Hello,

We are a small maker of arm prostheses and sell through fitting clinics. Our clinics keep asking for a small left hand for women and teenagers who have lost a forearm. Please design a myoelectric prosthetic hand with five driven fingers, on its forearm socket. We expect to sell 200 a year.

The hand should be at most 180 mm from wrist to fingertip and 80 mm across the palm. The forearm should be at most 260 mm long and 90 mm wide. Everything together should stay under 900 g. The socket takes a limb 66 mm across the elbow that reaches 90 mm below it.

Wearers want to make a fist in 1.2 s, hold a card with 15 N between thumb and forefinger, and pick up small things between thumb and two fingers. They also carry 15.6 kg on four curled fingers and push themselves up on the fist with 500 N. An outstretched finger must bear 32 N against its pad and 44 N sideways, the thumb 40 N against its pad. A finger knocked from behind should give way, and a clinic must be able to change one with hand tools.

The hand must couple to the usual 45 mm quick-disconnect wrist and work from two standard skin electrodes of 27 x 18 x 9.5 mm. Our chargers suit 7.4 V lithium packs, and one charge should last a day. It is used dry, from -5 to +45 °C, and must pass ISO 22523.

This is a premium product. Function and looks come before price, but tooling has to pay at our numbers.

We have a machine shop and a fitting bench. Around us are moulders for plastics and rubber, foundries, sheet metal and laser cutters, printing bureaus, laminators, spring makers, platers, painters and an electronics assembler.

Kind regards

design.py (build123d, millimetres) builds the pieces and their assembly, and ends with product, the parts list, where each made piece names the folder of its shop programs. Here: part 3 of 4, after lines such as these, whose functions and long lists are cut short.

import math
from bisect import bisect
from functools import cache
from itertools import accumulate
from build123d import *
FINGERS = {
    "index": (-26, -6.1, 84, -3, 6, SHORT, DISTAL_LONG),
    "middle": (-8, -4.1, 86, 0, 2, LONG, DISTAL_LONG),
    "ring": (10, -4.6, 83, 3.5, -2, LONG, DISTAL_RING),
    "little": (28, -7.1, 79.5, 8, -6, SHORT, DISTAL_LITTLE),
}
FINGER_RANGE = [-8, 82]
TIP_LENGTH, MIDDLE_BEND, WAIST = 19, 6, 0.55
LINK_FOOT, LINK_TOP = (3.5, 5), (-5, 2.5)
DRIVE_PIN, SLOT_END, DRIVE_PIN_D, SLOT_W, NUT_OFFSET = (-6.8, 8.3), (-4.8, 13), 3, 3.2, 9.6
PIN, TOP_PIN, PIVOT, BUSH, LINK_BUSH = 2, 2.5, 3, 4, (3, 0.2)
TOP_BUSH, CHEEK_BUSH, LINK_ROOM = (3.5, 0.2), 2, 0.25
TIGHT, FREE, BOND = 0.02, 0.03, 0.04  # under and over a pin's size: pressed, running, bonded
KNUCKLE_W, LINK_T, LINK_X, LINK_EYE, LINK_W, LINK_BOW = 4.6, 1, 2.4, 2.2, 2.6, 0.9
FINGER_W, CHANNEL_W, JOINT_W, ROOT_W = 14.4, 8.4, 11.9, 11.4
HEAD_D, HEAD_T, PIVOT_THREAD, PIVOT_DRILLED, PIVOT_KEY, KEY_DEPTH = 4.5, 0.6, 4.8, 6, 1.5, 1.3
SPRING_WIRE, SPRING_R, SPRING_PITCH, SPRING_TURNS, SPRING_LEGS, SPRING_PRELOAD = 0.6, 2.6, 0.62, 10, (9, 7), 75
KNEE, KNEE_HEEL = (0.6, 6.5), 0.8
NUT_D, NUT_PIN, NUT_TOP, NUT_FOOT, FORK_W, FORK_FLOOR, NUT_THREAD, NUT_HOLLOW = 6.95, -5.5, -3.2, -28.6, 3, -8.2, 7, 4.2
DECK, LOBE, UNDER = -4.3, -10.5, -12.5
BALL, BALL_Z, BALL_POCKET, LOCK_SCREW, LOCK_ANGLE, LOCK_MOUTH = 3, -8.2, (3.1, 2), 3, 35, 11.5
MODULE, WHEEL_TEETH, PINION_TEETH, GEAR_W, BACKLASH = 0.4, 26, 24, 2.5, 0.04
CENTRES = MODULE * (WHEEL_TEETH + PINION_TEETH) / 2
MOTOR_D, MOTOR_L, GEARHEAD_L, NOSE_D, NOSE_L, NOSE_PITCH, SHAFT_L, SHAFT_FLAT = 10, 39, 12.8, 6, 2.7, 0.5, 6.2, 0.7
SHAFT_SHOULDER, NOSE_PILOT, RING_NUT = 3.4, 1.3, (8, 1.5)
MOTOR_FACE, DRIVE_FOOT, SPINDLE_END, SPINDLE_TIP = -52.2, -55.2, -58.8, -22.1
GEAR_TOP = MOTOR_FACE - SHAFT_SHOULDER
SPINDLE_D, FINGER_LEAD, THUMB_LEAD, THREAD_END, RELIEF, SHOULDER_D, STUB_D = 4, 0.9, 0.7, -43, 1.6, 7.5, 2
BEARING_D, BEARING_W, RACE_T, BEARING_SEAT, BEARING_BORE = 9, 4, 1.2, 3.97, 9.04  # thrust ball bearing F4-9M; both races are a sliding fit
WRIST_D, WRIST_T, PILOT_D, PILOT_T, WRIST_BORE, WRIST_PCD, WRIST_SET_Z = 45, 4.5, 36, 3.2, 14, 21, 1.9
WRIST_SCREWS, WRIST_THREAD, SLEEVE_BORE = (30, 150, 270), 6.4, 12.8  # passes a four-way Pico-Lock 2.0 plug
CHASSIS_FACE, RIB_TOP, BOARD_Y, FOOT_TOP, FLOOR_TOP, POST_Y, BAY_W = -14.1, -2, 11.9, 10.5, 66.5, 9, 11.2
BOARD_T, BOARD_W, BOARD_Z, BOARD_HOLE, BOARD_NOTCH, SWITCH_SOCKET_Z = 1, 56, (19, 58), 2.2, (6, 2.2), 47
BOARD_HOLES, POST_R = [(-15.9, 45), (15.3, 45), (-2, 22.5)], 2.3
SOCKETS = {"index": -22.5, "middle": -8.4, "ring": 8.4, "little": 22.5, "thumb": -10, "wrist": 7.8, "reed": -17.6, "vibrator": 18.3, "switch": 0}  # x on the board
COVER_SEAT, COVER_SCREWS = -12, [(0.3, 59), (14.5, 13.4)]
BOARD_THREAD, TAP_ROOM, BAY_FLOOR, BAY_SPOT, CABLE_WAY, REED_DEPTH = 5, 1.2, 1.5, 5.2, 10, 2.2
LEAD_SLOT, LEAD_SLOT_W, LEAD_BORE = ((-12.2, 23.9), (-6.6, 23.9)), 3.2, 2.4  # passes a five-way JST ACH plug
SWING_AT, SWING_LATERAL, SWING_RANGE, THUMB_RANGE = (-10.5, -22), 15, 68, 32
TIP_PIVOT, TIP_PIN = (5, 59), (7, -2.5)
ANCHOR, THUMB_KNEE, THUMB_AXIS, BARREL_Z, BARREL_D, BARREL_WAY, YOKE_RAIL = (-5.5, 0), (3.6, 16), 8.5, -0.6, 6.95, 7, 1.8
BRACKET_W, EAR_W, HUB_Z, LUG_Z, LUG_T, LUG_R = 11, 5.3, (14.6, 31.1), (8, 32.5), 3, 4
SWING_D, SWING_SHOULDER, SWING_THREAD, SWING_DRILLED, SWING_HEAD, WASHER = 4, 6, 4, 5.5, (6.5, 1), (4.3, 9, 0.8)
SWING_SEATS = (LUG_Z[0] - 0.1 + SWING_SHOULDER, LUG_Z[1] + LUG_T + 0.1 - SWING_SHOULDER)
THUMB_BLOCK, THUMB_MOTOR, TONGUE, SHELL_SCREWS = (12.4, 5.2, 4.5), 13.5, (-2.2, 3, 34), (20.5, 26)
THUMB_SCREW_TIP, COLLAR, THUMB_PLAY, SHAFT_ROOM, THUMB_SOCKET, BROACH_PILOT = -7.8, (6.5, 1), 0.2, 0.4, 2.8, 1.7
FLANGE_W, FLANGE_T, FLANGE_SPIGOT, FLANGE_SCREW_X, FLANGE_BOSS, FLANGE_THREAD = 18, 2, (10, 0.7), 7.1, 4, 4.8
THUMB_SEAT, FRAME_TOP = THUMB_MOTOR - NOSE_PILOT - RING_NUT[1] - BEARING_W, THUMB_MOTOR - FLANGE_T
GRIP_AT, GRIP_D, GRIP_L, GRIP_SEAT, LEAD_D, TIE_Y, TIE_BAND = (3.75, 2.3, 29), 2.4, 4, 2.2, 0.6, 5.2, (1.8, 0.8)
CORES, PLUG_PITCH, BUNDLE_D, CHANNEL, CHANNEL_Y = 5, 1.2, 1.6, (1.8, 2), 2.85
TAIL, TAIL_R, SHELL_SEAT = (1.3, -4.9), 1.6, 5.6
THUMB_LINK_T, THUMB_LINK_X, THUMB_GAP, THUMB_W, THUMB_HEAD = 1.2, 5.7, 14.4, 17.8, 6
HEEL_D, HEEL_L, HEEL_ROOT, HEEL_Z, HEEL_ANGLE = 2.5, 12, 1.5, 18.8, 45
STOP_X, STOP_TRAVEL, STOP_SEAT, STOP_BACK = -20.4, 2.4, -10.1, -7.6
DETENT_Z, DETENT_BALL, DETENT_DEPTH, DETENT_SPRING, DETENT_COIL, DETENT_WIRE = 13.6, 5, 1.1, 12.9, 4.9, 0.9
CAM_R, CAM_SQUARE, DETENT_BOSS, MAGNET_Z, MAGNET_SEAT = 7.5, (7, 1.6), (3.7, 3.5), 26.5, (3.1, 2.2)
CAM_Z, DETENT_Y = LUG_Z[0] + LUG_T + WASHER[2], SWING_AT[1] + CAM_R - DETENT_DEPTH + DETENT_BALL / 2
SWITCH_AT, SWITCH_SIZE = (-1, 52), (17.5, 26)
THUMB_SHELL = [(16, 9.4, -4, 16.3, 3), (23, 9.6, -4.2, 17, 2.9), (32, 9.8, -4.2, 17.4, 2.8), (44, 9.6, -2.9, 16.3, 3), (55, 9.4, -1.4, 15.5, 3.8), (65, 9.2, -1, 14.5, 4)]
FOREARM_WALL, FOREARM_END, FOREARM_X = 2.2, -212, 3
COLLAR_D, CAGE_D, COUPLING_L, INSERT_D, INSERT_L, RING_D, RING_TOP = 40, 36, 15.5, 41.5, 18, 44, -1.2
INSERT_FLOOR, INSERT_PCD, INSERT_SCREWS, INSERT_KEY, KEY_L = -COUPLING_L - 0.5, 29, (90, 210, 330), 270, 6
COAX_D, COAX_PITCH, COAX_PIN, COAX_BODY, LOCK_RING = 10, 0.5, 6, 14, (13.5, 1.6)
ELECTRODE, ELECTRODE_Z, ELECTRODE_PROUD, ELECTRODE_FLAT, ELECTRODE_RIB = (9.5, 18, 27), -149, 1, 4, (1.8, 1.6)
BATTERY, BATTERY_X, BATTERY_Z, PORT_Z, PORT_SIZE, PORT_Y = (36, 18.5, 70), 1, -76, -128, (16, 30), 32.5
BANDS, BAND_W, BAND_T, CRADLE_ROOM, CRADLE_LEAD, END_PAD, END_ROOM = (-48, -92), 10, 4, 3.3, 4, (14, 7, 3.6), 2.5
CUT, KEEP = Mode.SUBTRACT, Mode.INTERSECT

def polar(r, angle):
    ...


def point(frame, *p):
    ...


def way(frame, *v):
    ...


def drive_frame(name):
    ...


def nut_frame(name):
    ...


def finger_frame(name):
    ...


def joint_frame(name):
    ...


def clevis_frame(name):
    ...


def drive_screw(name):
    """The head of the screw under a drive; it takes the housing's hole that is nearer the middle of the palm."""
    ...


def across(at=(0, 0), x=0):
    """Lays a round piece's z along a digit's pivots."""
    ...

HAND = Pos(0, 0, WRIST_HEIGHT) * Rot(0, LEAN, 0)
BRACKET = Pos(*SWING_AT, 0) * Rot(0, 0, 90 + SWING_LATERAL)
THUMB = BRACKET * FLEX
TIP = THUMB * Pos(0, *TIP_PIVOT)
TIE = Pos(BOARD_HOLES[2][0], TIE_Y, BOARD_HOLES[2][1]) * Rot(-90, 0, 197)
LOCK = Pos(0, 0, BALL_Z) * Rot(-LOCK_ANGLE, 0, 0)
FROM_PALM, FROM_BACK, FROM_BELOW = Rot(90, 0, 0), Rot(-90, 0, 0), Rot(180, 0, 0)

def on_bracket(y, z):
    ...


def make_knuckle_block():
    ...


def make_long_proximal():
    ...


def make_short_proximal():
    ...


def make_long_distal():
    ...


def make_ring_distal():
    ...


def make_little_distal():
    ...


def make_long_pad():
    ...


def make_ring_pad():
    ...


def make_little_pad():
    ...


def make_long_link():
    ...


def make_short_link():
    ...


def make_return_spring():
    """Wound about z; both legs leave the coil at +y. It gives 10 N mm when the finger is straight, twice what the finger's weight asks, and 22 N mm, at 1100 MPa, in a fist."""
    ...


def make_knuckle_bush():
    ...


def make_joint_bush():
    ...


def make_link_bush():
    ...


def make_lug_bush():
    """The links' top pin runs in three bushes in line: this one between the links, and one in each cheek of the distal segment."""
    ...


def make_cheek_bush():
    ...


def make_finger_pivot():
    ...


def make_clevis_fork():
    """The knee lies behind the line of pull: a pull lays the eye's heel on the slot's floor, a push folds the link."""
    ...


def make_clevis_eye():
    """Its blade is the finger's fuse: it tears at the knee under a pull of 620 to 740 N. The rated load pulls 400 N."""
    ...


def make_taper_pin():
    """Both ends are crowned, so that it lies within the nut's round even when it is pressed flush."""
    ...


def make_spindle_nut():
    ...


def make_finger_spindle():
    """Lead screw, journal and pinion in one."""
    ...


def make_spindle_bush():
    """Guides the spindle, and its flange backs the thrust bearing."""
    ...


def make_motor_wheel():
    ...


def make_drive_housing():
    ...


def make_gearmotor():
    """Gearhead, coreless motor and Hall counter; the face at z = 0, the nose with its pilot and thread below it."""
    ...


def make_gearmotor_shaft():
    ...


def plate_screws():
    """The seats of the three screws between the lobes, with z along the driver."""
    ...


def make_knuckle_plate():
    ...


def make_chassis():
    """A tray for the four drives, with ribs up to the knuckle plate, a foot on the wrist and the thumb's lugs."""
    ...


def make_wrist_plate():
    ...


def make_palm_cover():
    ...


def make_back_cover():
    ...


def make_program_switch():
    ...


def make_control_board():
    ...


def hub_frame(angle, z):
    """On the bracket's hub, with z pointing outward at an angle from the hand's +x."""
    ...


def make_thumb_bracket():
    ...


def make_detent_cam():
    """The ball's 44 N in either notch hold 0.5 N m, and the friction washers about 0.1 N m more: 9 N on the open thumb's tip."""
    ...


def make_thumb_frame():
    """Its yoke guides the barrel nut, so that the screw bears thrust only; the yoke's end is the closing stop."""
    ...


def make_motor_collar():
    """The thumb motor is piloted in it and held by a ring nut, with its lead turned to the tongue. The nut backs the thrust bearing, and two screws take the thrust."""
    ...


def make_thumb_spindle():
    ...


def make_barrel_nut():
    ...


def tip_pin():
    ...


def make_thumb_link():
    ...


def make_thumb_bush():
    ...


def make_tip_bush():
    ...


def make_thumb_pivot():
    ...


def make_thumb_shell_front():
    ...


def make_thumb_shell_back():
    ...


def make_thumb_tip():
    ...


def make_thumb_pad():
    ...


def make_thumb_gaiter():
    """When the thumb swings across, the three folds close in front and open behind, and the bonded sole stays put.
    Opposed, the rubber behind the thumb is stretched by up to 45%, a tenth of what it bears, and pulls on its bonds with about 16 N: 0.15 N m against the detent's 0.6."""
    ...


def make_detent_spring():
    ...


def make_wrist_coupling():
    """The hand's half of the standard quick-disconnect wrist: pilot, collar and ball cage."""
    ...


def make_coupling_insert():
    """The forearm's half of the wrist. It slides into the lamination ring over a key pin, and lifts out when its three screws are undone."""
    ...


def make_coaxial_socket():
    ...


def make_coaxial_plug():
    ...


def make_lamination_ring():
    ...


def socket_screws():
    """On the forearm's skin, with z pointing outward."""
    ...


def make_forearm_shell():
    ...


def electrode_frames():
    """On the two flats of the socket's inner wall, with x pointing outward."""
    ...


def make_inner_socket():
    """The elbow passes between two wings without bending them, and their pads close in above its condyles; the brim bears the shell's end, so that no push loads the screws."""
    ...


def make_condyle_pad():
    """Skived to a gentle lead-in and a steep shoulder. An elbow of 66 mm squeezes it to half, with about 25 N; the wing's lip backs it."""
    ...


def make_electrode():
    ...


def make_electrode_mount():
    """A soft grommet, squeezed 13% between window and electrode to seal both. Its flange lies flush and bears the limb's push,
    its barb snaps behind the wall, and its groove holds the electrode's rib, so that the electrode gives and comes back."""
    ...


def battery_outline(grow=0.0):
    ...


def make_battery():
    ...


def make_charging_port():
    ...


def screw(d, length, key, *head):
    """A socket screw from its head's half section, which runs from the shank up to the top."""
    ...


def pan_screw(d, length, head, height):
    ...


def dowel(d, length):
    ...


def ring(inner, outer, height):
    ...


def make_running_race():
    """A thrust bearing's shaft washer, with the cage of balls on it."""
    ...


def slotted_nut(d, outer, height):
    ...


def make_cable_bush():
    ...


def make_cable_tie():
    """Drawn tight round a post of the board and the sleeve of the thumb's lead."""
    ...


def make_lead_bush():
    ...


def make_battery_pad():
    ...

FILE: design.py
def make_battery_band():
    with BuildPart() as band:  # foam tape round the pack, squeezed 0.7 mm by the cradle
        with BuildSketch():
            add(battery_outline(BAND_T))
            add(battery_outline(), mode=CUT)
        extrude(amount=BAND_W / 2, both=True)
    return band.part


def make_stop_nut():
    with BuildPart() as nut:
        with BuildSketch():
            RegularPolygon(3.5, 6, major_radius=False)
            Circle(2, mode=CUT)
        extrude(amount=3.2)
    return nut.part


def steel_ball(d):
    with BuildPart() as ball:
        Sphere(d / 2)
    return ball.part


if __name__ == "__main__":
    drives = [HAND * drive_frame(n) for n in FINGERS]
    nuts = [HAND * nut_frame(n) for n in FINGERS]
    knuckles = [HAND * finger_frame(n) for n in FINGERS]
    joints = [HAND * joint_frame(n) for n in FINGERS]
    clevises = [HAND * clevis_frame(n) for n in FINGERS]
    motors = [d * Pos(0, CENTRES, MOTOR_FACE) * Rot(0, 0, 90) for d in drives] + [HAND * THUMB * Pos(0, THUMB_AXIS, THUMB_MOTOR)]
    bearings = [d * Pos(0, 0, DRIVE_FOOT) for d in drives] + [HAND * THUMB * Pos(0, THUMB_AXIS, THUMB_SEAT)]
    bracket, thumb, tip = HAND * BRACKET, HAND * THUMB, HAND * TIP
    detent = HAND * Pos(SWING_AT[0], DETENT_Y, DETENT_Z) * FROM_BACK
    link_seats = [place * across(LINK_FOOT) for place in knuckles] + [tip * across(TIP_PIN, side * (BRACKET_W - KNUCKLE_W) / 2) for side in (-1, 1)]
    tail = on_bracket(*TAIL)
    reed = Pos(SWING_AT[0] + 0.5, CHASSIS_FACE + 1.3, MAGNET_Z) * Rot(0, 90, 0)
    vibrator = Pos(6, RIB_TOP, 19.3) * FROM_BACK

    knuckle_block, return_spring, finger_pivot = make_knuckle_block(), make_return_spring(), make_finger_pivot()
    long_proximal, short_proximal, long_distal, long_pad = make_long_proximal(), make_short_proximal(), make_long_distal(), make_long_pad()
    long_link, short_link, thumb_link = make_long_link(), make_short_link(), make_thumb_link()
    knuckle_bush, joint_bush, link_bush = make_knuckle_bush(), make_joint_bush(), make_link_bush()
    lug_bush, cheek_bush = make_lug_bush(), make_cheek_bush()
    clevis_fork, clevis_eye, taper_pin = make_clevis_fork(), make_clevis_eye(), make_taper_pin()
    spindle_nut, finger_spindle, motor_wheel, drive_housing = make_spindle_nut(), make_finger_spindle(), make_motor_wheel(), make_drive_housing()
    gearmotor, gearmotor_shaft, ring_nut, spindle_bush = make_gearmotor(), make_gearmotor_shaft(), slotted_nut(NOSE_D, *RING_NUT), make_spindle_bush()
    electrode, electrode_mount, ball = make_electrode(), make_electrode_mount(), steel_ball(BALL)
    fixed_race, running_race, friction_washer = ring(SPINDLE_D + 0.2, BEARING_D, RACE_T), make_running_race(), ring(*WASHER)
    shank, head = (SWING_D - TIGHT) / 2, SWING_HEAD[0] / 2
    swing_screw = screw(3, SWING_THREAD, 2, (1.5, 0), (shank - 0.2, 0), (shank, 0.2), (shank, SWING_SHOULDER), (head, SWING_SHOULDER), (head, SWING_SHOULDER + SWING_HEAD[1]))
    pivot_screw = screw(2, 4, 1.3, (1, 0), (HEAD_D / 2, 0), (HEAD_D / 2, HEAD_T))
    sunk_screw = screw(2, 4, 1.3, (1, -1.24), (2.24, 0))
    plate_screw = screw(2.5, 8, 1.5, (1.25, 0), (2.35, 0), (2.35, 0.3), (1.8, 1), (0.95, 1.4))
    wrist_screw = screw(3, 10, 2.5, (1.5, 0), (2.75, 0), (2.75, 3))
    collar_screw, insert_screw = screw(2, 6, 1.5, (1, 0), (1.9, 0), (1.9, 2)), screw(3, 8, 2, (1.5, -1.86), (3.36, 0))
    set_screw = screw(3, 8, 1.5, (1.5, 0))
    lock_ring, lead_grip = slotted_nut(COAX_D, *LOCK_RING), ring(BUNDLE_D, GRIP_D, GRIP_L)
    battery_pad, battery_band, condyle_pad = make_battery_pad(), make_battery_band(), make_condyle_pad()
    pack = HAND * Pos(BATTERY_X, 0, BATTERY_Z)
    pack_ends = [pack * Pos(FOREARM_X - BATTERY_X, 0, -BATTERY[2] / 2), *(pack * Pos(side * (BATTERY[0] - END_PAD[1]) / 2, 0, BATTERY[2] / 2) * Rot(180, 0, 90) for side in (1, -1))]
    board_screw, socket_screw = pan_screw(2, 5, 4, 1.6), pan_screw(2.2, 9.5, 4.2, 1.8)
    cover_screw, shell_screw = pan_screw(2.2, 16, 4.2, 1.8), pan_screw(2.2, 13, 4.2, 1.8)
    foot_pin, top_pin, drive_pin, clevis_pin, thumb_pin = dowel(PIN, 8), dowel(TOP_PIN, 10), dowel(DRIVE_PIN_D, 14), dowel(PIN, 4), dowel(PIN, 14)

    assembly = Compound(children=[
        HAND * make_forearm_shell(),  # Forearm shell-1
        HAND * Pos(FOREARM_X, 0, 0) * make_inner_socket(),  # Inner socket-1
        *[HAND * Pos(FOREARM_X, 0, 0) * place * electrode for place in electrode_frames()],  # Electrode
        *[HAND * Pos(FOREARM_X, 0, 0) * place * electrode_mount for place in electrode_frames()],  # Electrode mount
        *[HAND * place * socket_screw for place in socket_screws()],  # Socket screw
        *[HAND * Pos(FOREARM_X, 0, 0) * Rot(0, 0, a) * condyle_pad for a in (0, 180)],  # Condyle pad
        pack * make_battery(),  # Battery-1
        *[place * battery_pad for place in pack_ends],  # Foam pad
        *[HAND * Pos(BATTERY_X, 0, z) * battery_band for z in BANDS],  # Foam band
        HAND * Pos(FOREARM_X, PORT_Y, PORT_Z) * FROM_BACK * make_charging_port(),  # Charging port-1
        HAND * make_lamination_ring(),  # Lamination ring-1
        HAND * make_coupling_insert(),  # Coupling insert-1
        HAND * Pos(*polar(INSERT_PCD / 2, INSERT_KEY), INSERT_FLOOR - 1 - KEY_L) * dowel(PIN, KEY_L),  # Key pin-1
        *[HAND * Pos(*polar(INSERT_PCD / 2, a), INSERT_FLOOR) * insert_screw for a in INSERT_SCREWS],  # Insert screw
        HAND * make_coaxial_plug(),  # Coaxial plug-1
        *[HAND * Pos(0, 0, z) * lock_ring for z in (INSERT_FLOOR, PILOT_T)],  # Lock ring
        HAND * make_wrist_coupling(),  # Wrist coupling-1
        HAND * make_coaxial_socket(),  # Coaxial socket-1
        HAND * make_wrist_plate(),  # Wrist plate-1
        *[HAND * Pos(*polar(WRIST_PCD / 2, a), 0) * FROM_BELOW * wrist_screw for a in WRIST_SCREWS],  # Wrist screw
        HAND * Pos(0, 0.03 - PILOT_D / 2 - 4, WRIST_SET_Z) * FROM_PALM * screw(2, 4, 0.9, (1, 0)),  # Wrist set screw-1
        HAND * make_chassis(),  # Chassis-1
        HAND * make_cable_bush(),  # Cable bush-1
        HAND * make_lead_bush(),  # Lead bush-1
        HAND * make_knuckle_plate(),  # Knuckle plate-1
        *[HAND * seat * plate_screw for seat in plate_screws()],  # Plate screw
        HAND * make_palm_cover(),  # Palm cover-1
        HAND * make_back_cover(),  # Back cover-1

        *[HAND * Pos(x, COVER_SEAT, z) * FROM_PALM * cover_screw for x, z in COVER_SCREWS],  # Cover screw
        HAND * make_program_switch(),  # Program switch-1
        HAND * Pos(0, BOARD_Y, 0) * FROM_BACK * make_control_board(),  # Control board-1
        *[HAND * Pos(x, BOARD_Y + BOARD_T, z) * FROM_BACK * board_screw for x, z in BOARD_HOLES],  # Board screw
        HAND * reed * dowel(1.8, 7),  # Reed switch-1
        HAND * vibrator * dowel(8, 2.7),  # Vibrator-1
        *[place * drive_housing for place in drives],  # Drive housing
        *[HAND * Pos(drive_screw(name)) * FROM_PALM * sunk_screw for name in FINGERS],  # Drive screw
        *[place * gearmotor for place in motors],  # Gearmotor
        *[place * gearmotor_shaft for place in motors],  # Gearmotor shaft
        *[place * Pos(0, 0, GEAR_TOP - MOTOR_FACE) * motor_wheel for place in motors[:4]],  # Motor wheel
        *[place * Pos(0, 0, -NOSE_PILOT) * FROM_BELOW * ring_nut for place in motors],  # Motor ring nut
        *[place * Pos(0, 0, BEARING_W) * spindle_bush for place in bearings[:4]],  # Spindle bush
        *[place * Pos(0, 0, BEARING_W - RACE_T) * fixed_race for place in bearings],  # Bearing fixed race
        *[place * running_race for place in bearings],  # Bearing running race
        *[place * Rot(0, 0, 180 / PINION_TEETH) * finger_spindle for place in drives],  # Finger spindle
        *[place * spindle_nut for place in nuts],  # Spindle nut
        *[place * Pos(0, 0, NUT_PIN) * Rot(0, -90, 0) * taper_pin for place in nuts],  # Taper pin
        *[place * clevis_fork for place in clevises],  # Clevis fork
        *[place * clevis_eye for place in clevises],  # Clevis eye
        *[place * across(KNEE, -2) * clevis_pin for place in clevises],  # Clevis pin
        *[place * across(DRIVE_PIN, -7) * drive_pin for place in knuckles],  # Drive pin
        *[place * knuckle_block for place in knuckles],  # Knuckle block
        *[place * LOCK * ball for place in knuckles],  # Locking ball
        *[place * LOCK * Pos(0, 0, BALL / 2 + 8) * set_screw for place in knuckles],  # Locking screw
        *[place * across() * knuckle_bush for place in knuckles],  # Knuckle bush
        *[place * link_bush for place in link_seats],  # Link bush
        *[knuckles[k] * short_proximal for k in (0, 3)],  # Short finger proximal
        *[knuckles[k] * long_proximal for k in (1, 2)],  # Long finger proximal
        *[place * across(x=-FINGER_W / 2) * finger_pivot for place in knuckles + joints],  # Finger pivot
        *[place * across(x=FINGER_W / 2) * pivot_screw for place in knuckles + joints],  # Pivot screw
        *[knuckles[k] * Pos(x, 0, 0) * short_link for k in (0, 3) for x in (LINK_X, -LINK_X - LINK_T)],  # Short coupling link
        *[knuckles[k] * Pos(x, 0, 0) * long_link for k in (1, 2) for x in (LINK_X, -LINK_X - LINK_T)],  # Long coupling link
        *[place * across(LINK_FOOT, -4) * foot_pin for place in knuckles],  # Link foot pin
        *[place * across(LINK_TOP, -5) * top_pin for place in joints],  # Link top pin
        *[place * across() * joint_bush for place in joints],  # Joint bush
        *[place * across(LINK_TOP) * lug_bush for place in joints],  # Lug bush
        *[place * across(LINK_TOP, side * (ROOT_W - CHEEK_BUSH) / 2) * cheek_bush for place in joints for side in (1, -1)],  # Cheek bush
        *[place * across(x=-SPRING_TURNS * SPRING_PITCH / 2) * return_spring for place in joints],  # Return spring
        *[place * long_distal for place in joints[:2]],  # Long finger distal
        joints[2] * make_ring_distal(),  # Ring finger distal-1
        joints[3] * make_little_distal(),  # Little finger distal-1
        *[place * long_pad for place in joints[:2]],  # Long finger pad
        joints[2] * make_ring_pad(),  # Ring finger pad-1
        joints[3] * make_little_pad(),  # Little finger pad-1
        bracket * make_thumb_bracket(),  # Thumb bracket-1
        bracket * make_detent_cam(),  # Detent cam-1
        *[bracket * Pos(0, 0, z) * turn * swing_screw for z, turn in zip(SWING_SEATS, (FROM_BELOW, Rot()))],  # Swing screw
        *[bracket * Pos(0, 0, z - WASHER[2]) * friction_washer for z in (CAM_Z, LUG_Z[1])],  # Friction washer
        bracket * Pos(0, 0, HUB_Z[1]) * ring(*WASHER[:2], 0.5),  # Wave washer-1
        bracket * hub_frame(HEEL_ANGLE, HEEL_Z) * Pos(0, 0, HEEL_ROOT) * dowel(HEEL_D, HEEL_L),  # Heel pin-1
        bracket * hub_frame(90, MAGNET_Z) * Pos(0, 0, BRACKET_W / 2 - MAGNET_SEAT[1]) * dowel(3, 2),  # Magnet-1
        bracket * Pos(0, tail[0] - TAIL_R - 8, tail[1]) * FROM_PALM * set_screw,  # Trim screw-1
        detent * steel_ball(DETENT_BALL),  # Detent ball-1
        detent * Pos(0, 0, DETENT_BALL / 2) * make_detent_spring(),  # Detent spring-1
        HAND * Pos(STOP_X, STOP_SEAT, HEEL_Z) * FROM_PALM * screw(4, 6, 3, (2, 0), (3.5, 0), (3.5, 3.6), (3.15, 4)),  # Stop screw-1
        HAND * Pos(STOP_X, STOP_BACK, HEEL_Z) * FROM_BACK * make_stop_nut(),  # Stop nut-1
        thumb * across(x=-5) * dowel(PIVOT, 10),  # Flexion pin-1
        thumb * across() * make_thumb_bush(),  # Thumb bush-1
        thumb * make_thumb_frame(),  # Thumb frame-1
        motors[4] * make_motor_collar(),  # Motor collar-1
        *[motors[4] * Pos(side * FLANGE_SCREW_X, 0, 0) * collar_screw for side in (1, -1)],  # Collar screw
        *[place * lead_grip for place in (thumb * Pos(GRIP_AT), HAND * TIE * Pos(POST_R + GRIP_SEAT / 2, 0, -GRIP_L / 2))],  # Lead grip
        HAND * TIE * make_cable_tie(),  # Cable tie-1
        thumb * Pos(0, THUMB_AXIS, 0) * make_thumb_spindle(),  # Thumb spindle-1
        thumb * across((THUMB_AXIS, BARREL_Z)) * make_barrel_nut(),  # Barrel nut-1
        *[thumb * Pos(x, 0, 0) * thumb_link for x in (THUMB_LINK_X, -THUMB_LINK_X - THUMB_LINK_T)],  # Thumb link
        *[thumb * across(at, -7) * thumb_pin for at in (ANCHOR, tip_pin())],  # Thumb link pin
        thumb * make_thumb_shell_front(),  # Thumb shell front-1
        thumb * make_thumb_shell_back(),  # Thumb shell back-1
        *[thumb * across((0, z), SHELL_SEAT) * shell_screw for z in SHELL_SCREWS],  # Shell screw
        tip * across(x=THUMB_W / 2) * FROM_BELOW * make_thumb_pivot(),  # Thumb pivot-1
        tip * across(x=-THUMB_W / 2) * FROM_BELOW * screw(2, 4, 1.3, (1, 0), (THUMB_HEAD / 2, 0), (THUMB_HEAD / 2, HEAD_T)),  # Thumb pivot screw-1
        tip * across() * make_tip_bush(),  # Tip bush-1
        tip * make_thumb_tip(),  # Thumb tip-1
        tip * make_thumb_pad(),  # Thumb pad-1
        bracket * make_thumb_gaiter(),  # Thumb gaiter-1
    ])

    WHITE, BLACK, ALLOY, STAINLESS = "#f1f0ee paint", "#2a2d2e rubber", "aluminium 7075-T6", "stainless steel 303"
    GEARMOTOR = "coreless DC motor 10 x 24, 6 V 1.5 W, with planetary gearhead 16:1, Hall encoder and EMI suppression"
    COUPLING = "quick-disconnect prosthetic wrist unit with ball race and ratchet brake"
    COAXIAL = "coaxial wrist connector, slip ring with 4 contact bands, 7 A, with keyed sockets for supply and electrodes"
    THRUST = "thrust ball bearing F4-9M, 4 x 9 x 4, static rating 640 N, greased"

    def thread(male, d, pitch, a, b):
        return {"male": male, "d": d, "pitch": pitch, "from": list(a), "to": list(b)}

    def made(folder, material, finish, *threads, **more):
        return {"folder": folder, "material": material, "finish": finish, **({"threads": list(threads)} if threads else {}), **more}

    pivot_thread = [thread(True, 2, 0.4, (0, 0, 0), (0, 0, -4))]
    pieces = {
        "Forearm shell": made("forearm_shell", "PA12", WHITE),
        "Inner socket": made("inner_socket", "PA12", "#e3ddd0 plastic"),
        "Lamination ring": made("lamination_ring", "aluminium 6061-T6", "black anodised aluminium"),
        "Wrist plate": made("wrist_plate", "aluminium 6061-T6", "aluminium"),
        "Chassis": made("chassis", ALLOY, "black anodised aluminium"),
        "Knuckle plate": made("knuckle_plate", ALLOY, "aluminium"),
        "Palm cover": made("palm_cover", "rubber NBR", "#3a4646 rubber", flexible=True),
        "Back cover": made("back_cover", "PA12", WHITE),
        "Control board": made("control_board", "FR4", "green plastic"),
        "Drive housing": made("drive_housing", ALLOY, "grey anodised aluminium"),
        "Spindle bush": made("spindle_bush", "phosphor bronze", "bronze"),
        "Motor wheel": made("motor_wheel", "brass C360", "brass"),
        "Finger spindle": made("finger_spindle", STAINLESS, "stainless steel", thread(True, SPINDLE_D, FINGER_LEAD, (0, 0, SPINDLE_TIP), (0, 0, THREAD_END))),
        "Spindle nut": made("spindle_nut", "nickel silver", "nickel silver", thread(False, SPINDLE_D, FINGER_LEAD, (0, 0, NUT_FOOT), (0, 0, NUT_FOOT + NUT_THREAD))),
        "Taper pin": made("taper_pin", "stainless steel 420", "stainless steel"),
        "Clevis fork": made("clevis_fork", "phosphor bronze", "bronze"),
        "Clevis eye": made("clevis_eye", "phosphor bronze", "bronze"),
        "Knuckle block": made("knuckle_block", ALLOY, "aluminium"),
        "Knuckle bush": made("knuckle_bush", "phosphor bronze", "bronze"),
        "Link bush": made("link_bush", "phosphor bronze", "bronze"),
        "Joint bush": made("joint_bush", "phosphor bronze", "bronze"),
        "Lug bush": made("lug_bush", "phosphor bronze", "bronze"),
        "Cheek bush": made("cheek_bush", "phosphor bronze", "bronze"),
        "Short finger proximal": made("short_proximal", "aluminium A356", WHITE),
        "Long finger proximal": made("long_proximal", "aluminium A356", WHITE),
        "Long finger distal": made("long_distal", "PA12", WHITE),
        "Ring finger distal": made("ring_distal", "PA12", WHITE),
        "Little finger distal": made("little_distal", "PA12", WHITE),
        "Long finger pad": made("long_pad", "silicone", BLACK),
        "Ring finger pad": made("ring_pad", "silicone", BLACK),
        "Little finger pad": made("little_pad", "silicone", BLACK),
        "Finger pivot": made("finger_pivot", "stainless steel 420", "stainless steel"),
        "Short coupling link": made("short_link", "stainless spring steel 301", "stainless steel"),
        "Long coupling link": made("long_link", "stainless spring steel 301", "stainless steel"),
        "Return spring": made("return_spring", "stainless spring steel 301", "stainless steel", flexible=True),
        "Thumb bracket": made("thumb_bracket", ALLOY, "black anodised aluminium"),
        "Detent cam": made("detent_cam", "stainless steel 420", "stainless steel"),
        "Thumb frame": made("thumb_frame", ALLOY, "grey anodised aluminium"),
        "Motor collar": made("motor_collar", ALLOY, "grey anodised aluminium"),
        "Thumb bush": made("thumb_bush", "phosphor bronze", "bronze"),
        "Tip bush": made("tip_bush", "phosphor bronze", "bronze"),
        "Thumb spindle": made("thumb_spindle", STAINLESS, "stainless steel", thread(True, SPINDLE_D, THUMB_LEAD, (0, 0, THUMB_SCREW_TIP), (0, 0, THUMB_SEAT - COLLAR[1] - RELIEF))),
        "Barrel nut": made("barrel_nut", "phosphor bronze", "bronze", thread(False, SPINDLE_D, THUMB_LEAD, (-BARREL_D / 2, 0, 0), (BARREL_D / 2, 0, 0))),
        "Thumb link": made("thumb_link", "phosphor bronze", "bronze"),
        "Thumb shell front": made("thumb_shell_front", "PA12", WHITE),
        "Thumb shell back": made("thumb_shell_back", "PA12", WHITE),
        "Thumb pivot": made("thumb_pivot", "stainless steel 420", "stainless steel"),
        "Thumb tip": made("thumb_tip", "PA12", WHITE),
        "Thumb pad": made("thumb_pad", "silicone", "#3d4440 rubber"),
        "Thumb gaiter": made("thumb_gaiter", "rubber CR", BLACK, flexible=True),
        "Detent spring": made("detent_spring", "stainless steel 304", "stainless steel"),
        "Gearmotor": {"bought": GEARMOTOR, "finish": "stainless steel", "material": "steel", "grams": 18, "threads": [thread(True, NOSE_D, NOSE_PITCH, (0, 0, -NOSE_PILOT), (0, 0, -NOSE_L))]},
        "Gearmotor shaft": {"bought": GEARMOTOR, "finish": "stainless steel", "material": "steel", "grams": 0.24},
        "Motor ring nut": {"bought": "stainless slotted ring nut M6x0.5, 8 x 1.5, thread lock", "finish": "stainless steel", "material": "stainless steel 304", "threads": [thread(False, NOSE_D, NOSE_PITCH, (0, 0, 0), (0, 0, RING_NUT[1]))]},
        "Bearing fixed race": {"bought": THRUST, "finish": "steel", "material": "bearing steel 100Cr6", "grams": 0.4},
        "Bearing running race": {"bought": THRUST, "finish": "steel", "material": "bearing steel 100Cr6", "grams": 0.7},
        "Wave washer": {"bought": "stainless wave spring washer 4.3 x 9 x 0.3, single wave, free height 0.85, 130 N/mm", "finish": "stainless steel", "material": "stainless spring steel 301", "grams": 0.12},
        "Swing screw": {"bought": "stainless ultra-low-head shoulder screw 4 x 6, M3, thread lock", "finish": "stainless steel", "material": "stainless steel 304", "threads": [thread(True, 3, 0.5, (0, 0, 0), (0, 0, -SWING_THREAD))]},
        "Wrist coupling": {"bought": COUPLING, "finish": "blackened steel", "material": "steel", "grams": 52},
        "Coupling insert": {"bought": COUPLING, "finish": "blackened steel", "material": "steel", "grams": 30},
        "Coaxial socket": {"bought": COAXIAL, "finish": "black plastic", "material": "PA6", "grams": 4, "threads": [thread(True, COAX_D, COAX_PITCH, (0, 0, PILOT_T + LOCK_RING[1]), (0, 0, PILOT_T - 0.5))]},
        "Coaxial plug": {"bought": COAXIAL, "finish": "black plastic", "material": "PA6", "grams": 7, "threads": [thread(True, COAX_D, COAX_PITCH, (0, 0, INSERT_FLOOR + LOCK_RING[1]), (0, 0, INSERT_FLOOR - 0.5))]},
        "Lock ring": {"bought": "stainless slotted ring nut M10x0.5, 13.5 x 1.6", "finish": "stainless steel", "material": "stainless steel 304", "threads": [thread(False, COAX_D, COAX_PITCH, (0, 0, 0), (0, 0, LOCK_RING[1]))]},
        "Battery": {"bought": "lithium polymer battery 2S 7.4 V 1.3 Ah, 10 C, with protection, thermistor and keyed three-way plug", "finish": "blue plastic", "grams": 78},
        "Charging port": {"bought": "charging socket with 2S charge controller and thermistor input (charges from 0 to 45 C only), on-off push switch and fuse, 8.4 V 6.3 A", "finish": "dark grey plastic", "material": "ABS", "grams": 6},
        "Electrode": {"bought": "myoelectric skin electrode with amplifier and cable socket, for a supply of 5 to 16 V, 27 x 18 x 9.5", "finish": "grey plastic", "material": "ABS", "grams": 4.5},
        "Electrode mount": {"bought": "elastic sealing and suspension frame for a 27 x 18 electrode", "finish": "grey rubber", "material": "TPE", "grams": 1.5},
        "Program switch": {"bought": "self-adhesive membrane switch, oval, with tail", "finish": "black plastic", "material": "PET", "grams": 0.5},
        "Reed switch": {"bought": "reed switch 1.8 x 7", "finish": "clear", "material": "glass", "grams": 0.1},
        "Vibrator": {"bought": "coin vibrator 8 x 2.7, 3 V 0.2 W", "finish": "stainless steel", "material": "steel", "grams": 0.8},
        "Cable bush": {"bought": "rubber cable sleeve 14 x 12.8", "finish": "black rubber", "material": "rubber CR", "grams": 0.2},
        "Lead bush": {"bought": "rubber cable sleeve 7 x 6.2", "finish": "black rubber", "material": "rubber CR", "grams": 0.1},
        "Foam pad": {"bought": "self-adhesive foam pad 14 x 7 x 3.6", "finish": "black rubber", "material": "foam", "grams": 0.1},
        "Foam band": {"bought": "self-adhesive soft foam tape 10 x 4, 115 long", "finish": "black rubber", "material": "foam", "grams": 0.5},
        "Condyle pad": {"bought": "self-adhesive supracondylar pad of closed-cell foam, 20 x 16 x 10", "finish": "#e3ddd0 rubber", "material": "foam", "grams": 0.3},
        "Lead grip": {"bought": "slit rubber cable sleeve 2.4 x 1.6, 4 long", "finish": "black rubber", "material": "rubber CR", "grams": 0.02},
        "Cable tie": {"bought": "nylon cable tie 1.8 x 70", "finish": "black plastic", "material": "PA6", "grams": 0.08},
        **{name: {"bought": f"hardened stainless dowel pin ISO 8734 C1, {size}", "finish": "stainless steel", "material": "stainless steel 420"} for name, size in {
            "Drive pin": "3 x 14", "Heel pin": "2.5 x 12", "Link top pin": "2.5 x 10", "Link foot pin": "2 x 8", "Clevis pin": "2 x 4", "Thumb link pin": "2 x 14", "Flexion pin": "3 x 10", "Key pin": "2 x 6",
        }.items()},
        "Pivot screw": {"bought": "stainless ultra-low-head socket screw M2x4, thread lock", "finish": "stainless steel", "material": "stainless steel 304", "threads": pivot_thread},
        "Thumb pivot screw": {"bought": "brass wafer-head socket screw M2x4, thread lock", "finish": "brass", "material": "brass", "threads": pivot_thread},
        **{name: {"bought": size} for name, size in {
            "Friction washer": "NYLON M4", "Locking ball": "BALL 3", "Detent ball": "BALL 5", "Magnet": "MAGNET 3x2",
            "Locking screw": "ISO4026 M3x8, thread lock", "Trim screw": "ISO4026 M3x8, thread lock", "Wrist set screw": "ISO4026 M2x4, thread lock", "Wrist screw": "ISO4762 M3x10, thread lock",
            "Stop screw": "ISO4762 M4x6, thread lock", "Stop nut": "ISO4032 M4", "Plate screw": "ISO7380 M2.5x8, thread lock", "Drive screw": "ISO10642 M2x4, thread lock", "Shell screw": "TAPPING 2.2x13",
            "Board screw": "ISO7045 M2x5", "Cover screw": "TAPPING 2.2x16", "Socket screw": "TAPPING 2.2x9.5", "Collar screw": "ISO4762 M2x6, thread lock", "Insert screw": "ISO10642 M3x8, thread lock",
        }.items()},
    }

    def at(frame, *p):
        return [round(v, 4) for v in point(frame, *p)]

    def to(frame, *v):
        return [round(c, 6) for c in way(frame, *v)]

    def copies(name, *numbers):
        return [f"{name}-{n}" for n in numbers]

    def hinge(name, on, moves, frame, p=(0, 0, 0), axis=(1, 0, 0), **more):
        return {"name": name, "type": "hinge", "on": on, "moves": moves, "at": at(frame, *p), "axis": to(frame, *axis), **more}

    def pinned(a, b, frame, p, **more):
        return {"between": [a, b], "at": at(frame, 0, *p), "axis": to(frame, 1, 0, 0), **more}

    def put(names, frame=None, *moves, aside=None):
        """A step of the order; moves are given in the frame, from the piece's place outward."""
        step = {"put": [names] if isinstance(names, str) else names}
        if len(moves) > 1:
            step["path"] = [to(frame, *move) for move in moves]
        elif moves:
            step |= {"from": to(frame, *Vector(moves[0]).normalized()), "travel": round(Vector(moves[0]).length, 1)}
        if aside:
            step["aside"] = aside
        return step

    def lead(d, colour, *points):
        return {"d": d, "finish": f"{colour} rubber", "through": [[body, at(frame, *p), to(frame, *Vector(v).normalized())] for body, frame, p, v in points]}

    def grip(seconds, fingers=(0, 0, 0, 0), flexion=0, swing=0, wrist=0):
        return {"move": {**dict(zip(FINGERS, fingers)), "thumb": flexion, "thumb swing": swing, "wrist": wrist}, "seconds": seconds}

    UP = (0, 0, 1)
    four = (1, 2, 3, 4)
    bodies = {
        "forearm": ["Forearm shell-1"],
        "hand": [
            *(f"{n}-1" for n in ("Chassis", "Cable bush", "Lead bush", "Cable tie", "Wrist coupling", "Coaxial socket", "Wrist plate", "Wrist set screw", "Knuckle plate", "Palm cover", "Back cover", "Program switch", "Control board", "Reed switch", "Vibrator", "Detent spring", "Stop screw", "Stop nut")),
            *(c for n in ("Wrist screw", "Plate screw", "Board screw") for c in copies(n, 1, 2, 3)), *copies("Cover screw", 1, 2), *copies("Friction washer", 1, 2), "Lock ring-2", "Lead grip-2",
            *(c for n in ("Drive housing", "Drive screw", "Gearmotor", "Motor ring nut", "Spindle bush", "Bearing fixed race", "Knuckle block", "Locking ball", "Locking screw", "Knuckle bush", "Link bush") for c in copies(n, *four)),
        ],
        "thumb bracket": ["Thumb bracket-1", "Detent cam-1", "Swing screw-1", "Swing screw-2", "Wave washer-1", "Heel pin-1", "Magnet-1", "Trim screw-1", "Flexion pin-1"],
        "thumb": ["Thumb frame-1", "Thumb bush-1", "Gearmotor-5", "Motor collar-1", "Motor ring nut-5", "Collar screw-1", "Collar screw-2", "Lead grip-1", "Bearing fixed race-5", "Thumb shell front-1", "Thumb shell back-1", "Shell screw-1", "Shell screw-2", "Thumb pivot-1", "Thumb pivot screw-1", "Thumb gaiter-1"],
        "thumb tip": ["Thumb tip-1", "Thumb pad-1", "Tip bush-1", *copies("Link bush", 5, 6)],
        "thumb link": ["Thumb link-1", "Thumb link-2", "Thumb link pin-1", "Thumb link pin-2"],
        "thumb spindle": ["Thumb spindle-1", "Bearing running race-5", "Gearmotor shaft-5"],
        "thumb nut": ["Barrel nut-1"],
        "detent": ["Detent ball-1"],
    }
    joins = [
        ["Lamination ring-1", "Forearm shell-1", "glue"], ["Key pin-1", "Lamination ring-1", "press"], ["Charging port-1", "Forearm shell-1", "glue"],
        *([foam, "Battery-1", "glue"] for foam in copies("Foam pad", 1, 2, 3) + copies("Foam band", 1, 2)),
        *(join for n in (1, 2) for join in ([f"Electrode mount-{n}", "Inner socket-1", "snap"], [f"Electrode-{n}", f"Electrode mount-{n}", "snap"], [f"Condyle pad-{n}", "Inner socket-1", "glue"])),
        ["Palm cover-1", "Chassis-1", "snap"], ["Program switch-1", "Back cover-1", "glue"],
        ["Reed switch-1", "Chassis-1", "glue"], ["Vibrator-1", "Chassis-1", "glue"], ["Magnet-1", "Thumb bracket-1", "glue"],
        *([pin, "Thumb bracket-1", "press"] for pin in ("Heel pin-1", "Flexion pin-1")), ["Detent cam-1", "Thumb bracket-1", "glue"],
        *([f"Thumb link pin-{a}", f"Thumb link-{b}", "press"] for a in (1, 2) for b in (1, 2)),
        ["Thumb bush-1", "Thumb frame-1", "press"], *([sleeve, "Thumb tip-1", "press"] for sleeve in ("Tip bush-1", *copies("Link bush", 5, 6))), ["Thumb pad-1", "Thumb tip-1", "overmould"],
        ["Thumb gaiter-1", "Palm cover-1", "glue"], *(["Thumb gaiter-1", f"Thumb shell {half}-1", "glue"] for half in ("front", "back")),  # its sole to the land, and its cuff's bead into the groove
        ["Cable bush-1", "Chassis-1", "glue"], ["Lead bush-1", "Chassis-1", "glue"], ["Cable tie-1", "Chassis-1", "tie"], ["Cable tie-1", "Lead grip-2", "tie"],
    ]
    all_joints = [
        hinge("wrist", "forearm", "hand", HAND, axis=UP, holds_by=["Wrist coupling-1", "Coupling insert-1"]),
        hinge("thumb swing", "hand", "thumb bracket", bracket, (0, 0, HEEL_Z), UP, range=[0, SWING_RANGE], holds_by=["Detent ball-1", "Detent cam-1"]),
        {"name": "detent", "type": "slide", "on": "hand", "moves": "detent", "at": at(detent, 0, 0, 0), "axis": to(detent, *UP), "range": [0, DETENT_DEPTH]},
        hinge("thumb", "thumb bracket", "thumb", thumb, range=[0, THUMB_RANGE]),
        hinge("thumb tip", "thumb", "thumb tip", tip),
        hinge("thumb link", "thumb bracket", "thumb link", thumb, (0, *ANCHOR)),
        hinge("thumb spindle", "thumb", "thumb spindle", bearings[4], (0, 0, BEARING_W / 2), UP),
        {"name": "thumb nut", "type": "slide", "on": "thumb", "moves": "thumb nut", "at": at(thumb, 0, THUMB_AXIS, BARREL_Z), "axis": to(thumb, *UP)},
    ]
    loops = [pinned("thumb link", "thumb tip", thumb, tip_pin()), pinned("thumb bracket", "thumb nut", thumb, (THUMB_AXIS, BARREL_Z), type="slot", along=to(thumb, 0, *polar(1, THUMB_RANGE / 2)))]
    couples = [{"follows": "thumb spindle", "drive": "thumb nut", "ratio": -360 / THUMB_LEAD, "between": ["Thumb spindle-1", "Barrel nut-1"]}]
    # Screws, nuts, their slideways and the detent are greased with MoS2 (friction 0.1); all pivots, link pins, clevis pins and drive slots with waterproof PTFE grease.
    # Both screws lock themselves (lead angles 4.8 and 3.6 degrees), so a grip or a carried load takes no current.
    # The drives find their open stops at 0.25 A, read on the bridges' shunts; if the controller hangs, the bridges brake all motors.
    # No stop turns with a screw, so backing off takes under a third of the torque that ran it on.
    all_drives = [{"joint": "thumb", "by": ["Gearmotor-5", "Gearmotor shaft-5"], "rated": 0.52, "peak": 1.85, "speed": 72}]
    drive_steps, finger_steps, hooks = [], [], []

    for k, name in enumerate(FINGERS):
        n, drive, knuckle, joint = k + 1, drives[k], knuckles[k], joints[k]
        size, m = ("Short", 1 + k // 3) if k in (0, 3) else ("Long", k)
        kind, j = (("Long", 1), ("Long", 2), ("Ring", 1), ("Little", 1))[k]
        first, second, pad, links = f"{size} finger proximal-{m}", f"{kind} finger distal-{j}", f"{kind} finger pad-{j}", copies(f"{size} coupling link", 2 * m - 1, 2 * m)
        sleeves = [f"Joint bush-{n}", f"Lug bush-{n}", *copies("Cheek bush", 2 * n - 1, 2 * n)]
        bodies |= {
            f"{name} proximal": [first, *copies("Finger pivot", n, n + 4), *copies("Pivot screw", n, n + 4), f"Return spring-{n}"],
            f"{name} distal": [second, pad, *sleeves],
            f"{name} link": [*links, f"Link foot pin-{n}", f"Link top pin-{n}"],
            f"{name} clevis": [f"Clevis fork-{n}", f"Clevis eye-{n}", f"Clevis pin-{n}", f"Drive pin-{n}"],  # its knee runs free, but lies on its heel while drive and spring pull on it
            f"{name} nut": [f"Spindle nut-{n}", f"Taper pin-{n}"],
            f"{name} spindle": [f"Finger spindle-{n}", f"Bearing running race-{n}"],
            f"{name} motor": [f"Gearmotor shaft-{n}", f"Motor wheel-{n}"],
        }
        joins += [[pad, second, "overmould"], [f"Gearmotor shaft-{n}", f"Motor wheel-{n}", "glue"], *([a, b, "press"] for a, b in (
            *((sleeve, second) for sleeve in sleeves), *((f"Link {end} pin-{n}", link) for end in ("foot", "top") for link in links),
            (f"Clevis pin-{n}", f"Clevis fork-{n}"), (f"Drive pin-{n}", f"Clevis eye-{n}"), (f"Taper pin-{n}", f"Spindle nut-{n}"),
            (f"Knuckle bush-{n}", f"Knuckle block-{n}"), (f"Link bush-{n}", f"Knuckle block-{n}"), (f"Spindle bush-{n}", f"Drive housing-{n}"),
        ))]
        all_joints += [
            hinge(name, "hand", f"{name} proximal", knuckle, range=FINGER_RANGE),  # closes until it stalls on the load or the palm, or the count ends
            hinge(f"{name} second joint", f"{name} proximal", f"{name} distal", joint),
            hinge(f"{name} link", "hand", f"{name} link", knuckle, (0, *LINK_FOOT)),
            {"name": f"{name} nut", "type": "slide", "on": "hand", "moves": f"{name} nut", "at": at(drive, 0, 0, UNDER), "axis": to(drive, *UP)},
            hinge(f"{name} clevis", f"{name} nut", f"{name} clevis", clevises[k]),
            hinge(f"{name} spindle", "hand", f"{name} spindle", bearings[k], (0, 0, BEARING_W / 2), UP),
            hinge(f"{name} motor", "hand", f"{name} motor", motors[k], axis=UP),
        ]
        loops += [pinned(f"{name} link", f"{name} distal", joint, LINK_TOP), pinned(f"{name} clevis", f"{name} proximal", knuckle, DRIVE_PIN)]  # the spring keeps the drive pin at its slot's end; a push runs it up the slot and folds the knee, and the finger shuts to 75 degrees
        couples += [
            {"follows": f"{name} spindle", "drive": f"{name} nut", "ratio": -360 / FINGER_LEAD, "between": [f"Finger spindle-{n}", f"Spindle nut-{n}"]},
            {"follows": f"{name} motor", "drive": f"{name} spindle", "ratio": -PINION_TEETH / WHEEL_TEETH, "between": [f"Motor wheel-{n}", f"Finger spindle-{n}"]},
        ]
        all_drives.append({"joint": name, "by": [f"Gearmotor-{n}", f"Gearmotor shaft-{n}"], "rated": 0.48, "peak": 1.7, "speed": 90})
        hooks.append({"on": first, "at": at(knuckle, 0, -6, WAIST * FINGERS[name][5]), "payload_kg": 3.9})
        drive_steps += [
            {"group": f"{name} drive", "steps": [
                put(f"Drive housing-{n}"),
                put(f"Spindle nut-{n}", drive, (0, 0, -55)),
                put(f"Spindle bush-{n}", drive, (0, 0, -14)),
                put([f"Bearing fixed race-{n}", f"Bearing running race-{n}"], drive, (0, 0, -12)),
                put(f"Finger spindle-{n}", drive, (0, 0, -40)),
                put([f"Gearmotor-{n}", f"Gearmotor shaft-{n}"], drive, (0, 0, 52)),  # with its lead to the back
                put(f"Motor ring nut-{n}", drive, (0, 0, -12)),
                put(f"Motor wheel-{n}", drive, (0, 0, -12)),
            ]},
            put(f"@{name} drive", drive, (0, 40, 0)),
            put(f"Drive screw-{n}", drive, (0, -20, 0)),
        ]
        plate = f"@{finger_steps[0]['group']}" if k else "Knuckle plate-1"
        finger_steps = [{"group": f"plate with {name} finger", "steps": [
            put(second),
            put(pad, joint, (0, -12, 6)),  # moulded on, as is the thumb's pad
            *(put(sleeve, joint, (x, 0, 0)) for sleeve, x in zip(sleeves[1:], (12, 6, -6))),  # pressed with shims in the links' slots
            put(f"Return spring-{n}", joint, (0, 0, -16)),
            put(f"Joint bush-{n}", joint, (16, 0, 0)),
            {"group": f"{name} knuckle", "steps": [
                put(f"Knuckle block-{n}"),
                put(f"Knuckle bush-{n}", knuckle, (12, 0, 0)),
                put(f"Link bush-{n}", knuckle, (12, 0, 0)),
                put(f"Link foot pin-{n}", knuckle, (12, 0, 0)),
                put(links[0], knuckle, (10, 0, 0)),
                put(links[1], knuckle, (-10, 0, 0)),
                put(first, knuckle, (0, -5.2, WAIST * FINGERS[name][5]), (0, 0, 32)),
                put(f"Finger pivot-{n}", knuckle, (-20, 0, 0)),
                put(f"Pivot screw-{n}", knuckle, (10, 0, 0)),
            ]},
            put(f"@{name} knuckle", joint, (0, 0, -20)),
            put(f"Link top pin-{n}", joint, (16, 0, 0)),
            put(f"Finger pivot-{n + 4}", joint, (-20, 0, 0)),
            put(f"Pivot screw-{n + 4}", joint, (10, 0, 0)),
            put(f"Clevis eye-{n}", knuckle, (0, -20, 0)),
            put(f"Drive pin-{n}", knuckle, (18, 0, 0)),
            put(f"Locking ball-{n}", knuckle * LOCK, (0, 0, -8)),  # the finger is held foot upward, so that the ball lies back in its pocket
            *finger_steps,
            put(plate, knuckle, (0, 40, 0), aside={f"Locking ball-{n}": to(knuckle * LOCK, 0, 0, 1.1)}),
            put(f"Locking screw-{n}", knuckle * LOCK, (0, 0, 22)),
        ]}]

    thumb_steps = [
        put("Thumb bracket-1"),
        put("Heel pin-1", bracket * hub_frame(HEEL_ANGLE, 0), (0, 0, 12)),
        put("Magnet-1", bracket * hub_frame(90, 0), (0, 0, 14)),
        put("Detent cam-1", bracket, (0, 0, -8)),
        {"group": "thumb frame", "steps": [put("Thumb frame-1"), put("Thumb bush-1", thumb, (12, 0, 0))]},
        put("@thumb frame", thumb, (0, 0, 25)),
        put("Flexion pin-1", thumb, (-15, 0, 0)),
        put("Barrel nut-1", thumb, (-15, 0, 0)),
        put("Thumb spindle-1", thumb, (0, 0, 45)),
        put(["Bearing fixed race-5", "Bearing running race-5"], thumb, (0, 0, 32)),
        {"group": "thumb motor", "steps": [put(["Gearmotor-5", "Gearmotor shaft-5"]), put("Motor collar-1", thumb, (0, 0, -10)), put("Motor ring nut-5", thumb, (0, 0, -10))]},
        put("@thumb motor", thumb, (0, 0, 30)),  # the shaft's flat enters the spindle first, and bears no thrust; seated, the collar leaves 0.2 of end play
        put(copies("Collar screw", 1, 2), thumb, (0, 0, 50)),
        put("Trim screw-1", bracket, (0, -20, 0)),
        put("Thumb link pin-1", thumb, (-18, 0, 0)),
        put("Thumb link-1", thumb, (10, 0, 0)),
        put("Thumb link-2", thumb, (-10, 0, 0)),
        {"group": "thumb tip", "steps": [put("Thumb tip-1"), put("Thumb pad-1", tip, (0, -12, 6)), *(put(sleeve, tip, (18, 0, 0)) for sleeve in copies("Link bush", 5, 6))]},
        put("@thumb tip", thumb, (0, 0, 15)),
        put("Tip bush-1", thumb, (20, 0, 0)),
        put("Thumb link pin-2", thumb, (20, 0, 0)),
        put("Thumb shell front-1", thumb, (-20, 0, 0)),
        put("Lead grip-1", thumb, (0, -10, 0)),
        put("Thumb shell back-1", thumb, (20, 0, 0)),
        put(copies("Shell screw", 1, 2), thumb, (20, 0, 0)),
        put("Thumb pivot-1", thumb, (24, 0, 0)),
        put("Thumb pivot screw-1", thumb, (-10, 0, 0)),
    ]
    hand_steps = [
        put("Chassis-1"),
        put("Stop nut-1", HAND, (0, 25, 0)),
        put("Stop screw-1", HAND, (0, -25, 0)),
        put("Reed switch-1", HAND, (0, -20, 0)),
        put("Lead bush-1", HAND, (0, 25, 0)),
        put("Vibrator-1", HAND, (0, 20, 0)),
        *drive_steps,
        *finger_steps,
        put("@plate with little finger", HAND * Rot(0, 2.5, 0), (0, 0, 15)),  # in service one finger slides out over its nut, once that is run in
        *(put(f"Plate screw-{n}", HAND * seat, (0, 0, 9.5), (0, -20, 0)) for n, seat in enumerate(plate_screws(), 1)),
        *(put(f"{piece}-{n}", knuckles[n - 1], move) for n in four for piece, move in (("Clevis fork", (0, -20, 0)), ("Clevis pin", (10, 0, 0)), ("Taper pin", (10, 0, 0)))),  # both pins are pressed with pin pliers
        put("Detent spring-1", HAND, (0, -30, 0)),
        put("Detent ball-1", HAND, (0, -20, 0)),
        {"group": "thumb", "steps": thumb_steps},
        put("@thumb", HAND, (0, -25, 0)),  # its plug goes through the lead bush
        put("Friction washer-1", HAND, (0, -15, 0)),
        put("Friction washer-2", HAND, (15, 0, 0)),
        put("Wave washer-1", HAND, (15, 0, 0)),
        put("Swing screw-1", HAND, (0, 0, -16)),
        put("Swing screw-2", HAND, (0, 0, 12), (0, -30, 0)),
        put("Lead grip-2", HAND, (0, 15, 0)),
        {**put("Cable tie-1"), "in_place": "tied"},
        put("Cable bush-1", HAND, (0, 0, -10)),
        put("Wrist plate-1", HAND, (0, 0, -10)),
        {"group": "coupling", "steps": [put("Wrist coupling-1"), put("Coaxial socket-1", HAND, (0, 0, -22)), put("Lock ring-2", HAND, (0, 0, 10))]},
        put("@coupling", HAND, (0, 0, -10)),
        put(copies("Wrist screw", 1, 2, 3), HAND, (0, 0, -30)),
        put("Wrist set screw-1", HAND, (0, -10, 0)),
        put("Control board-1", HAND, (0, 20, 0)),
        put(copies("Board screw", 1, 2, 3), HAND, (0, 20, 0)),
        {"group": "back cover", "steps": [put("Back cover-1"), put("Program switch-1", HAND, (0, 10, 0))]},
        put("@back cover", HAND, (0, 30, 0)),  # all leads are plugged in first, the switch's with the cover held open beside the hand
        put(copies("Cover screw", 1, 2), HAND, (0, -40, 0)),
        put("Palm cover-1", HAND, (0, -60, 0)),  # drawn over the thumb; for service it unbuttons and folds back over the gaiter
        put("Thumb gaiter-1", thumb, (0, 0, 125)),
    ]

    order = [
        put("Forearm shell-1"),
        {"group": "ring", "steps": [put("Lamination ring-1"), put("Key pin-1", HAND, (0, 0, 25))]},
        put("@ring", HAND, (0, 0, 28)),
        {"group": "pack", "steps": [
            put("Battery-1"), put("Foam band-1", HAND, (0, 0, 15)), put("Foam band-2", HAND, (0, 0, -28)),
            put("Foam pad-1", HAND, (0, 0, -10)), put(copies("Foam pad", 2, 3), HAND, (0, 0, 10)),
        ]},
        put("@pack", HAND, (0, 0, -180)),
        put("Charging port-1", HAND, (0, 15, 0)),
        {"group": "socket", "steps": [
            put("Inner socket-1"),
            *(step for n, place in enumerate(electrode_frames(), 1) for step in (
                {"group": f"electrode {n}", "steps": [put(f"Electrode mount-{n}"), put(f"Electrode-{n}", HAND * place, (-12, 0, 0))]},
                put(f"@electrode {n}", HAND * place, (-16, 0, 0), (0, 0, -110)),  # buttoned in from inside
            )),
            *(put(f"Condyle pad-{n}", HAND, (x, 0, 0)) for n, x in ((1, -15), (2, 15))),
        ]},
        put("@socket", HAND, (0, 0, -105)),
        *(put(f"Socket screw-{k + 1}", HAND * place, (0, 0, 10)) for k, place in enumerate(socket_screws())),
        {"group": "insert", "steps": [put("Coupling insert-1"), put("Coaxial plug-1", HAND, (0, 0, -22)), put("Lock ring-1", HAND, (0, 0, 20))]},
        put("@insert", HAND, (0, 0, 30)),  # the leads hang out of the wrist, and are plugged in first
        put(copies("Insert screw", 1, 2, 3), HAND, (0, 0, 30)),
        {"group": "hand", "steps": hand_steps},
        put("@hand", HAND, (0, 0, 25)),
    ]

    DOWN, BACK, PAIR = (0, 0, -1), (0, 1, 0), (-0.4, 0.4)
    plug_y, plug_foot = BOARD_Y + BOARD_T + 1.2, RING_TOP - INSERT_L - 6

    def in_hand(*points):
        return [("hand", HAND, *p) for p in points]

    def in_arm(*points):
        return [("forearm", HAND, *p) for p in points]

    def bushed(dx, dz):
        return [((LEAD_SLOT[0][0] + dx, y, LEAD_SLOT[0][1] + dz), BACK) for y in (CHASSIS_FACE + REED_DEPTH + 0.5, RIB_TOP + 0.5)]

    def into(name, shift=0):
        """Round the board's lower edge and up into a socket."""
        return in_hand(((SOCKETS[name] + shift, plug_y, BOARD_Z[0]), UP))

    def bundle(socket, *points):
        """A lead's loose cores, laid round its line without twist and spread at the plug."""
        planes = []
        for _, frame, p, v in points:
            ahead = way(frame, *v).normalized()
            side, before = (planes[-1].x_dir, planes[-1].z_dir) if planes else (way(frame, 1, 0, 0), ahead)
            planes.append(Plane(point(frame, *p), side - (before + ahead) * (side.dot(ahead) / (1 + before.dot(ahead))), ahead))
        places = [(*polar((BUNDLE_D - LEAD_D) / 2, k * 360 / CORES), 0) for k in range(CORES)]
        places.sort(key=lambda p: point(HAND.inverse() * planes[-1].location, *p).X)
        return [lead(LEAD_D, "grey", *((body, plane.location, p, UP) for (body, *_), plane in zip(points, planes)), *into(socket, (k - CORES // 2) * PLUG_PITCH)) for k, p in enumerate(places)]

    # Supply rails
    #   VBAT 7.4 V, 6.3 A with all five motors stalled at 1.25 A: battery, fuse and on-off button in the charging port (it stops all drives),
    #        coaxial plug, coaxial socket, board J1; the plug also feeds both electrodes (5 to 16 V), whose signals return on its other two bands
    #   +3V3, 0.1 A: regulator U2 on the board, for the radio controller U1, the Hall encoders, the sounder and the vibrator
    # Motors and encoders, each with a gate driver, a bridge of four MOSFETs of 5 A, a socket of 2 A and a flat lead of five cores:
    #   index U3, Q3 to Q6, J2; middle U4, Q7 to Q10, J3; ring U5, Q11 to Q14, J4; little U6, Q15 to Q18, J5; thumb U7, Q19 to Q22, J6
    # Reed switch J7 and program switch J9 on two-way plugs of one pin-out; vibrator Q2 and J8, on a three-way plug that fits neither
    # In the forearm every lead has a keyed plug, and slack to be plugged in outside the shell; the battery's third core is its thermistor's
    cables = [
        *(lead(LEAD_D, "grey", ("hand", drives[k], (0, CENTRES + MOTOR_D / 2 + 0.3, MOTOR_FACE + MOTOR_L - 1.2), (0, 0.6, -1)), *in_hand(((SOCKETS[name], plug_y, BOARD_Z[1]), DOWN))) for k, name in enumerate(FINGERS)),
        # The thumb's lead is split into its cores, and gripped in the shell and at the board's post. Between them it arches over the swing axis, so that swing and flexion only slacken it.
        *bundle("thumb", ("thumb", thumb, (2.65, 3.25, 51.3), DOWN), *(("thumb", thumb, (*GRIP_AT[:2], z), DOWN) for z in (GRIP_AT[2] + 7, GRIP_AT[2] + 0.5)),
                *(("thumb", thumb, (GRIP_AT[0], CHANNEL_Y, z), DOWN) for z in (SHELL_SCREWS[1] - 0.5, THUMB_SHELL[0][0] + 1)), ("thumb", thumb, (4.2, 0.2, 12), (0, -1, -0.7)),
                ("thumb bracket", bracket, (0, 0, LUG_Z[1] + 8), (0.1, -1, 0)),
                *in_hand(((-4.4, -19.2, 35.5), (0.1, 0.3, -1)), ((-5.4, -16, 27), (-0.25, 0.5, -1)), *bushed(5.9, -0.1)),
                *(("hand", HAND * TIE, (POST_R + GRIP_SEAT / 2, 0, z), UP) for z in (-GRIP_L / 2, GRIP_L / 2)),
                *in_hand(((-5.2, 10.5, 20.2), DOWN), ((-4, 9.5, 15.2), DOWN), ((-7, 11.8, 11.6), (-1, 0.8, 0)), ((SOCKETS["thumb"], plug_y, 14.8), UP))),
        *(lead(1.2, colour, *in_hand(((x, 0, PILOT_T + LOCK_RING[1]), UP), ((x, 0.3, 9.6), (0.1, 0.25, 1)), ((x + 4.5, 8, 13.6), (0.6, 1, 0.05)), ((x + SOCKETS["wrist"], plug_y, BOARD_Z[0]), UP)))
          for x, colour in ((-3, "red"), (-1, "black"), (1, "white"), (3, "blue"))),
        *(lead(0.5, "white", *in_hand(((SWING_AT[0] + 0.5, CHASSIS_FACE + 1.3, MAGNET_Z + s), (-0.5, 0, -1)), *bushed(1.6 - s, 0.3), ((s - 17, 11, 15.8), (-0.2, 1, 0))), *into("reed", s)) for s in PAIR),
        *(lead(0.5, colour, *in_hand(((10, -0.6, 19.3 - s), (1, 0.5, 0)), ((15 + s, 6, 17.5), (0.5, 1, -0.2)), ((SOCKETS["vibrator"] + s - 0.6, 11, 16), BACK)), *into("vibrator", s)) for s, colour in zip(PAIR, ("red", "blue"))),
        *(lead(0.3, "grey", *in_hand(((SWITCH_AT[0] + s, 19.2, SWITCH_AT[1] - 7), (0, -1, -0.3)), ((s - 1, 17.6, 41), DOWN), ((s - 3, 17.8, 27), DOWN), ((s - 7, 17, 27), UP), ((s - 5, 16.2, SWITCH_SOCKET_Z + 3), UP), ((SOCKETS["switch"] + s, plug_y, SWITCH_SOCKET_Z), DOWN))) for s in PAIR),
        *(lead(1.2, colour, *in_arm(((x, 5, BATTERY_Z + BATTERY[2] / 2), UP), ((x, 10.4, -36), BACK), ((x, 15.8, -42), DOWN), ((x + 3, 19, -108), DOWN), ((x + 6, PORT_Y - 6, PORT_Z + 6), BACK))) for x, colour in ((-7.5, "red"), (-6, "black"), (-4.5, "yellow"))),
        *(lead(1.2, colour, *in_arm(((x, PORT_Y - 6, PORT_Z + 9), (0, -1, 0)), ((x, 22, -108), UP), ((x - 4, y + 3, -63), UP), ((x + 0.5, y + 2, -58.5), (1, 0, 0)), ((x + 5, y + 1, -63), DOWN),
                                    ((x + 5, y, -78), DOWN), ((x + 0.5, y - 1, -82.5), (-1, 0, 0)), ((x - 4, y - 1.5, -78), UP), ((x - 2, 15, -42), UP), ((x - 2, 5, plug_foot), UP))) for x, y, colour in ((4, 15.5, "red"), (5.5, 17, "black"))),
        *(lead(1.2, "grey", ("forearm", HAND * Pos(FOREARM_X, 0, 0) * place, (7.5, 0, ELECTRODE[2] / 2), UP), *in_arm(
            ((FOREARM_X + side * 20, -12, -117), (-0.8 * side, -0.6, 1)), *(((BATTERY_X + side * x, y, z), v) for x, y, z, v in (
                (9.5, -19, -100, UP), (9.5, -18.5, -63, UP), (5.5, -19.5, -59, (-side, 0, 0)), (1.5, -20.5, -63, DOWN), (1.5, -22.5, -98, DOWN), (3, -19, -102, (0.4 * side, 1, 0)),
                (4.5, -15.5, -98, UP), (4.5, -15, -42, UP), (4.5, -5, plug_foot, UP))))) for side, place in zip((1, -1), electrode_frames())),
    ]
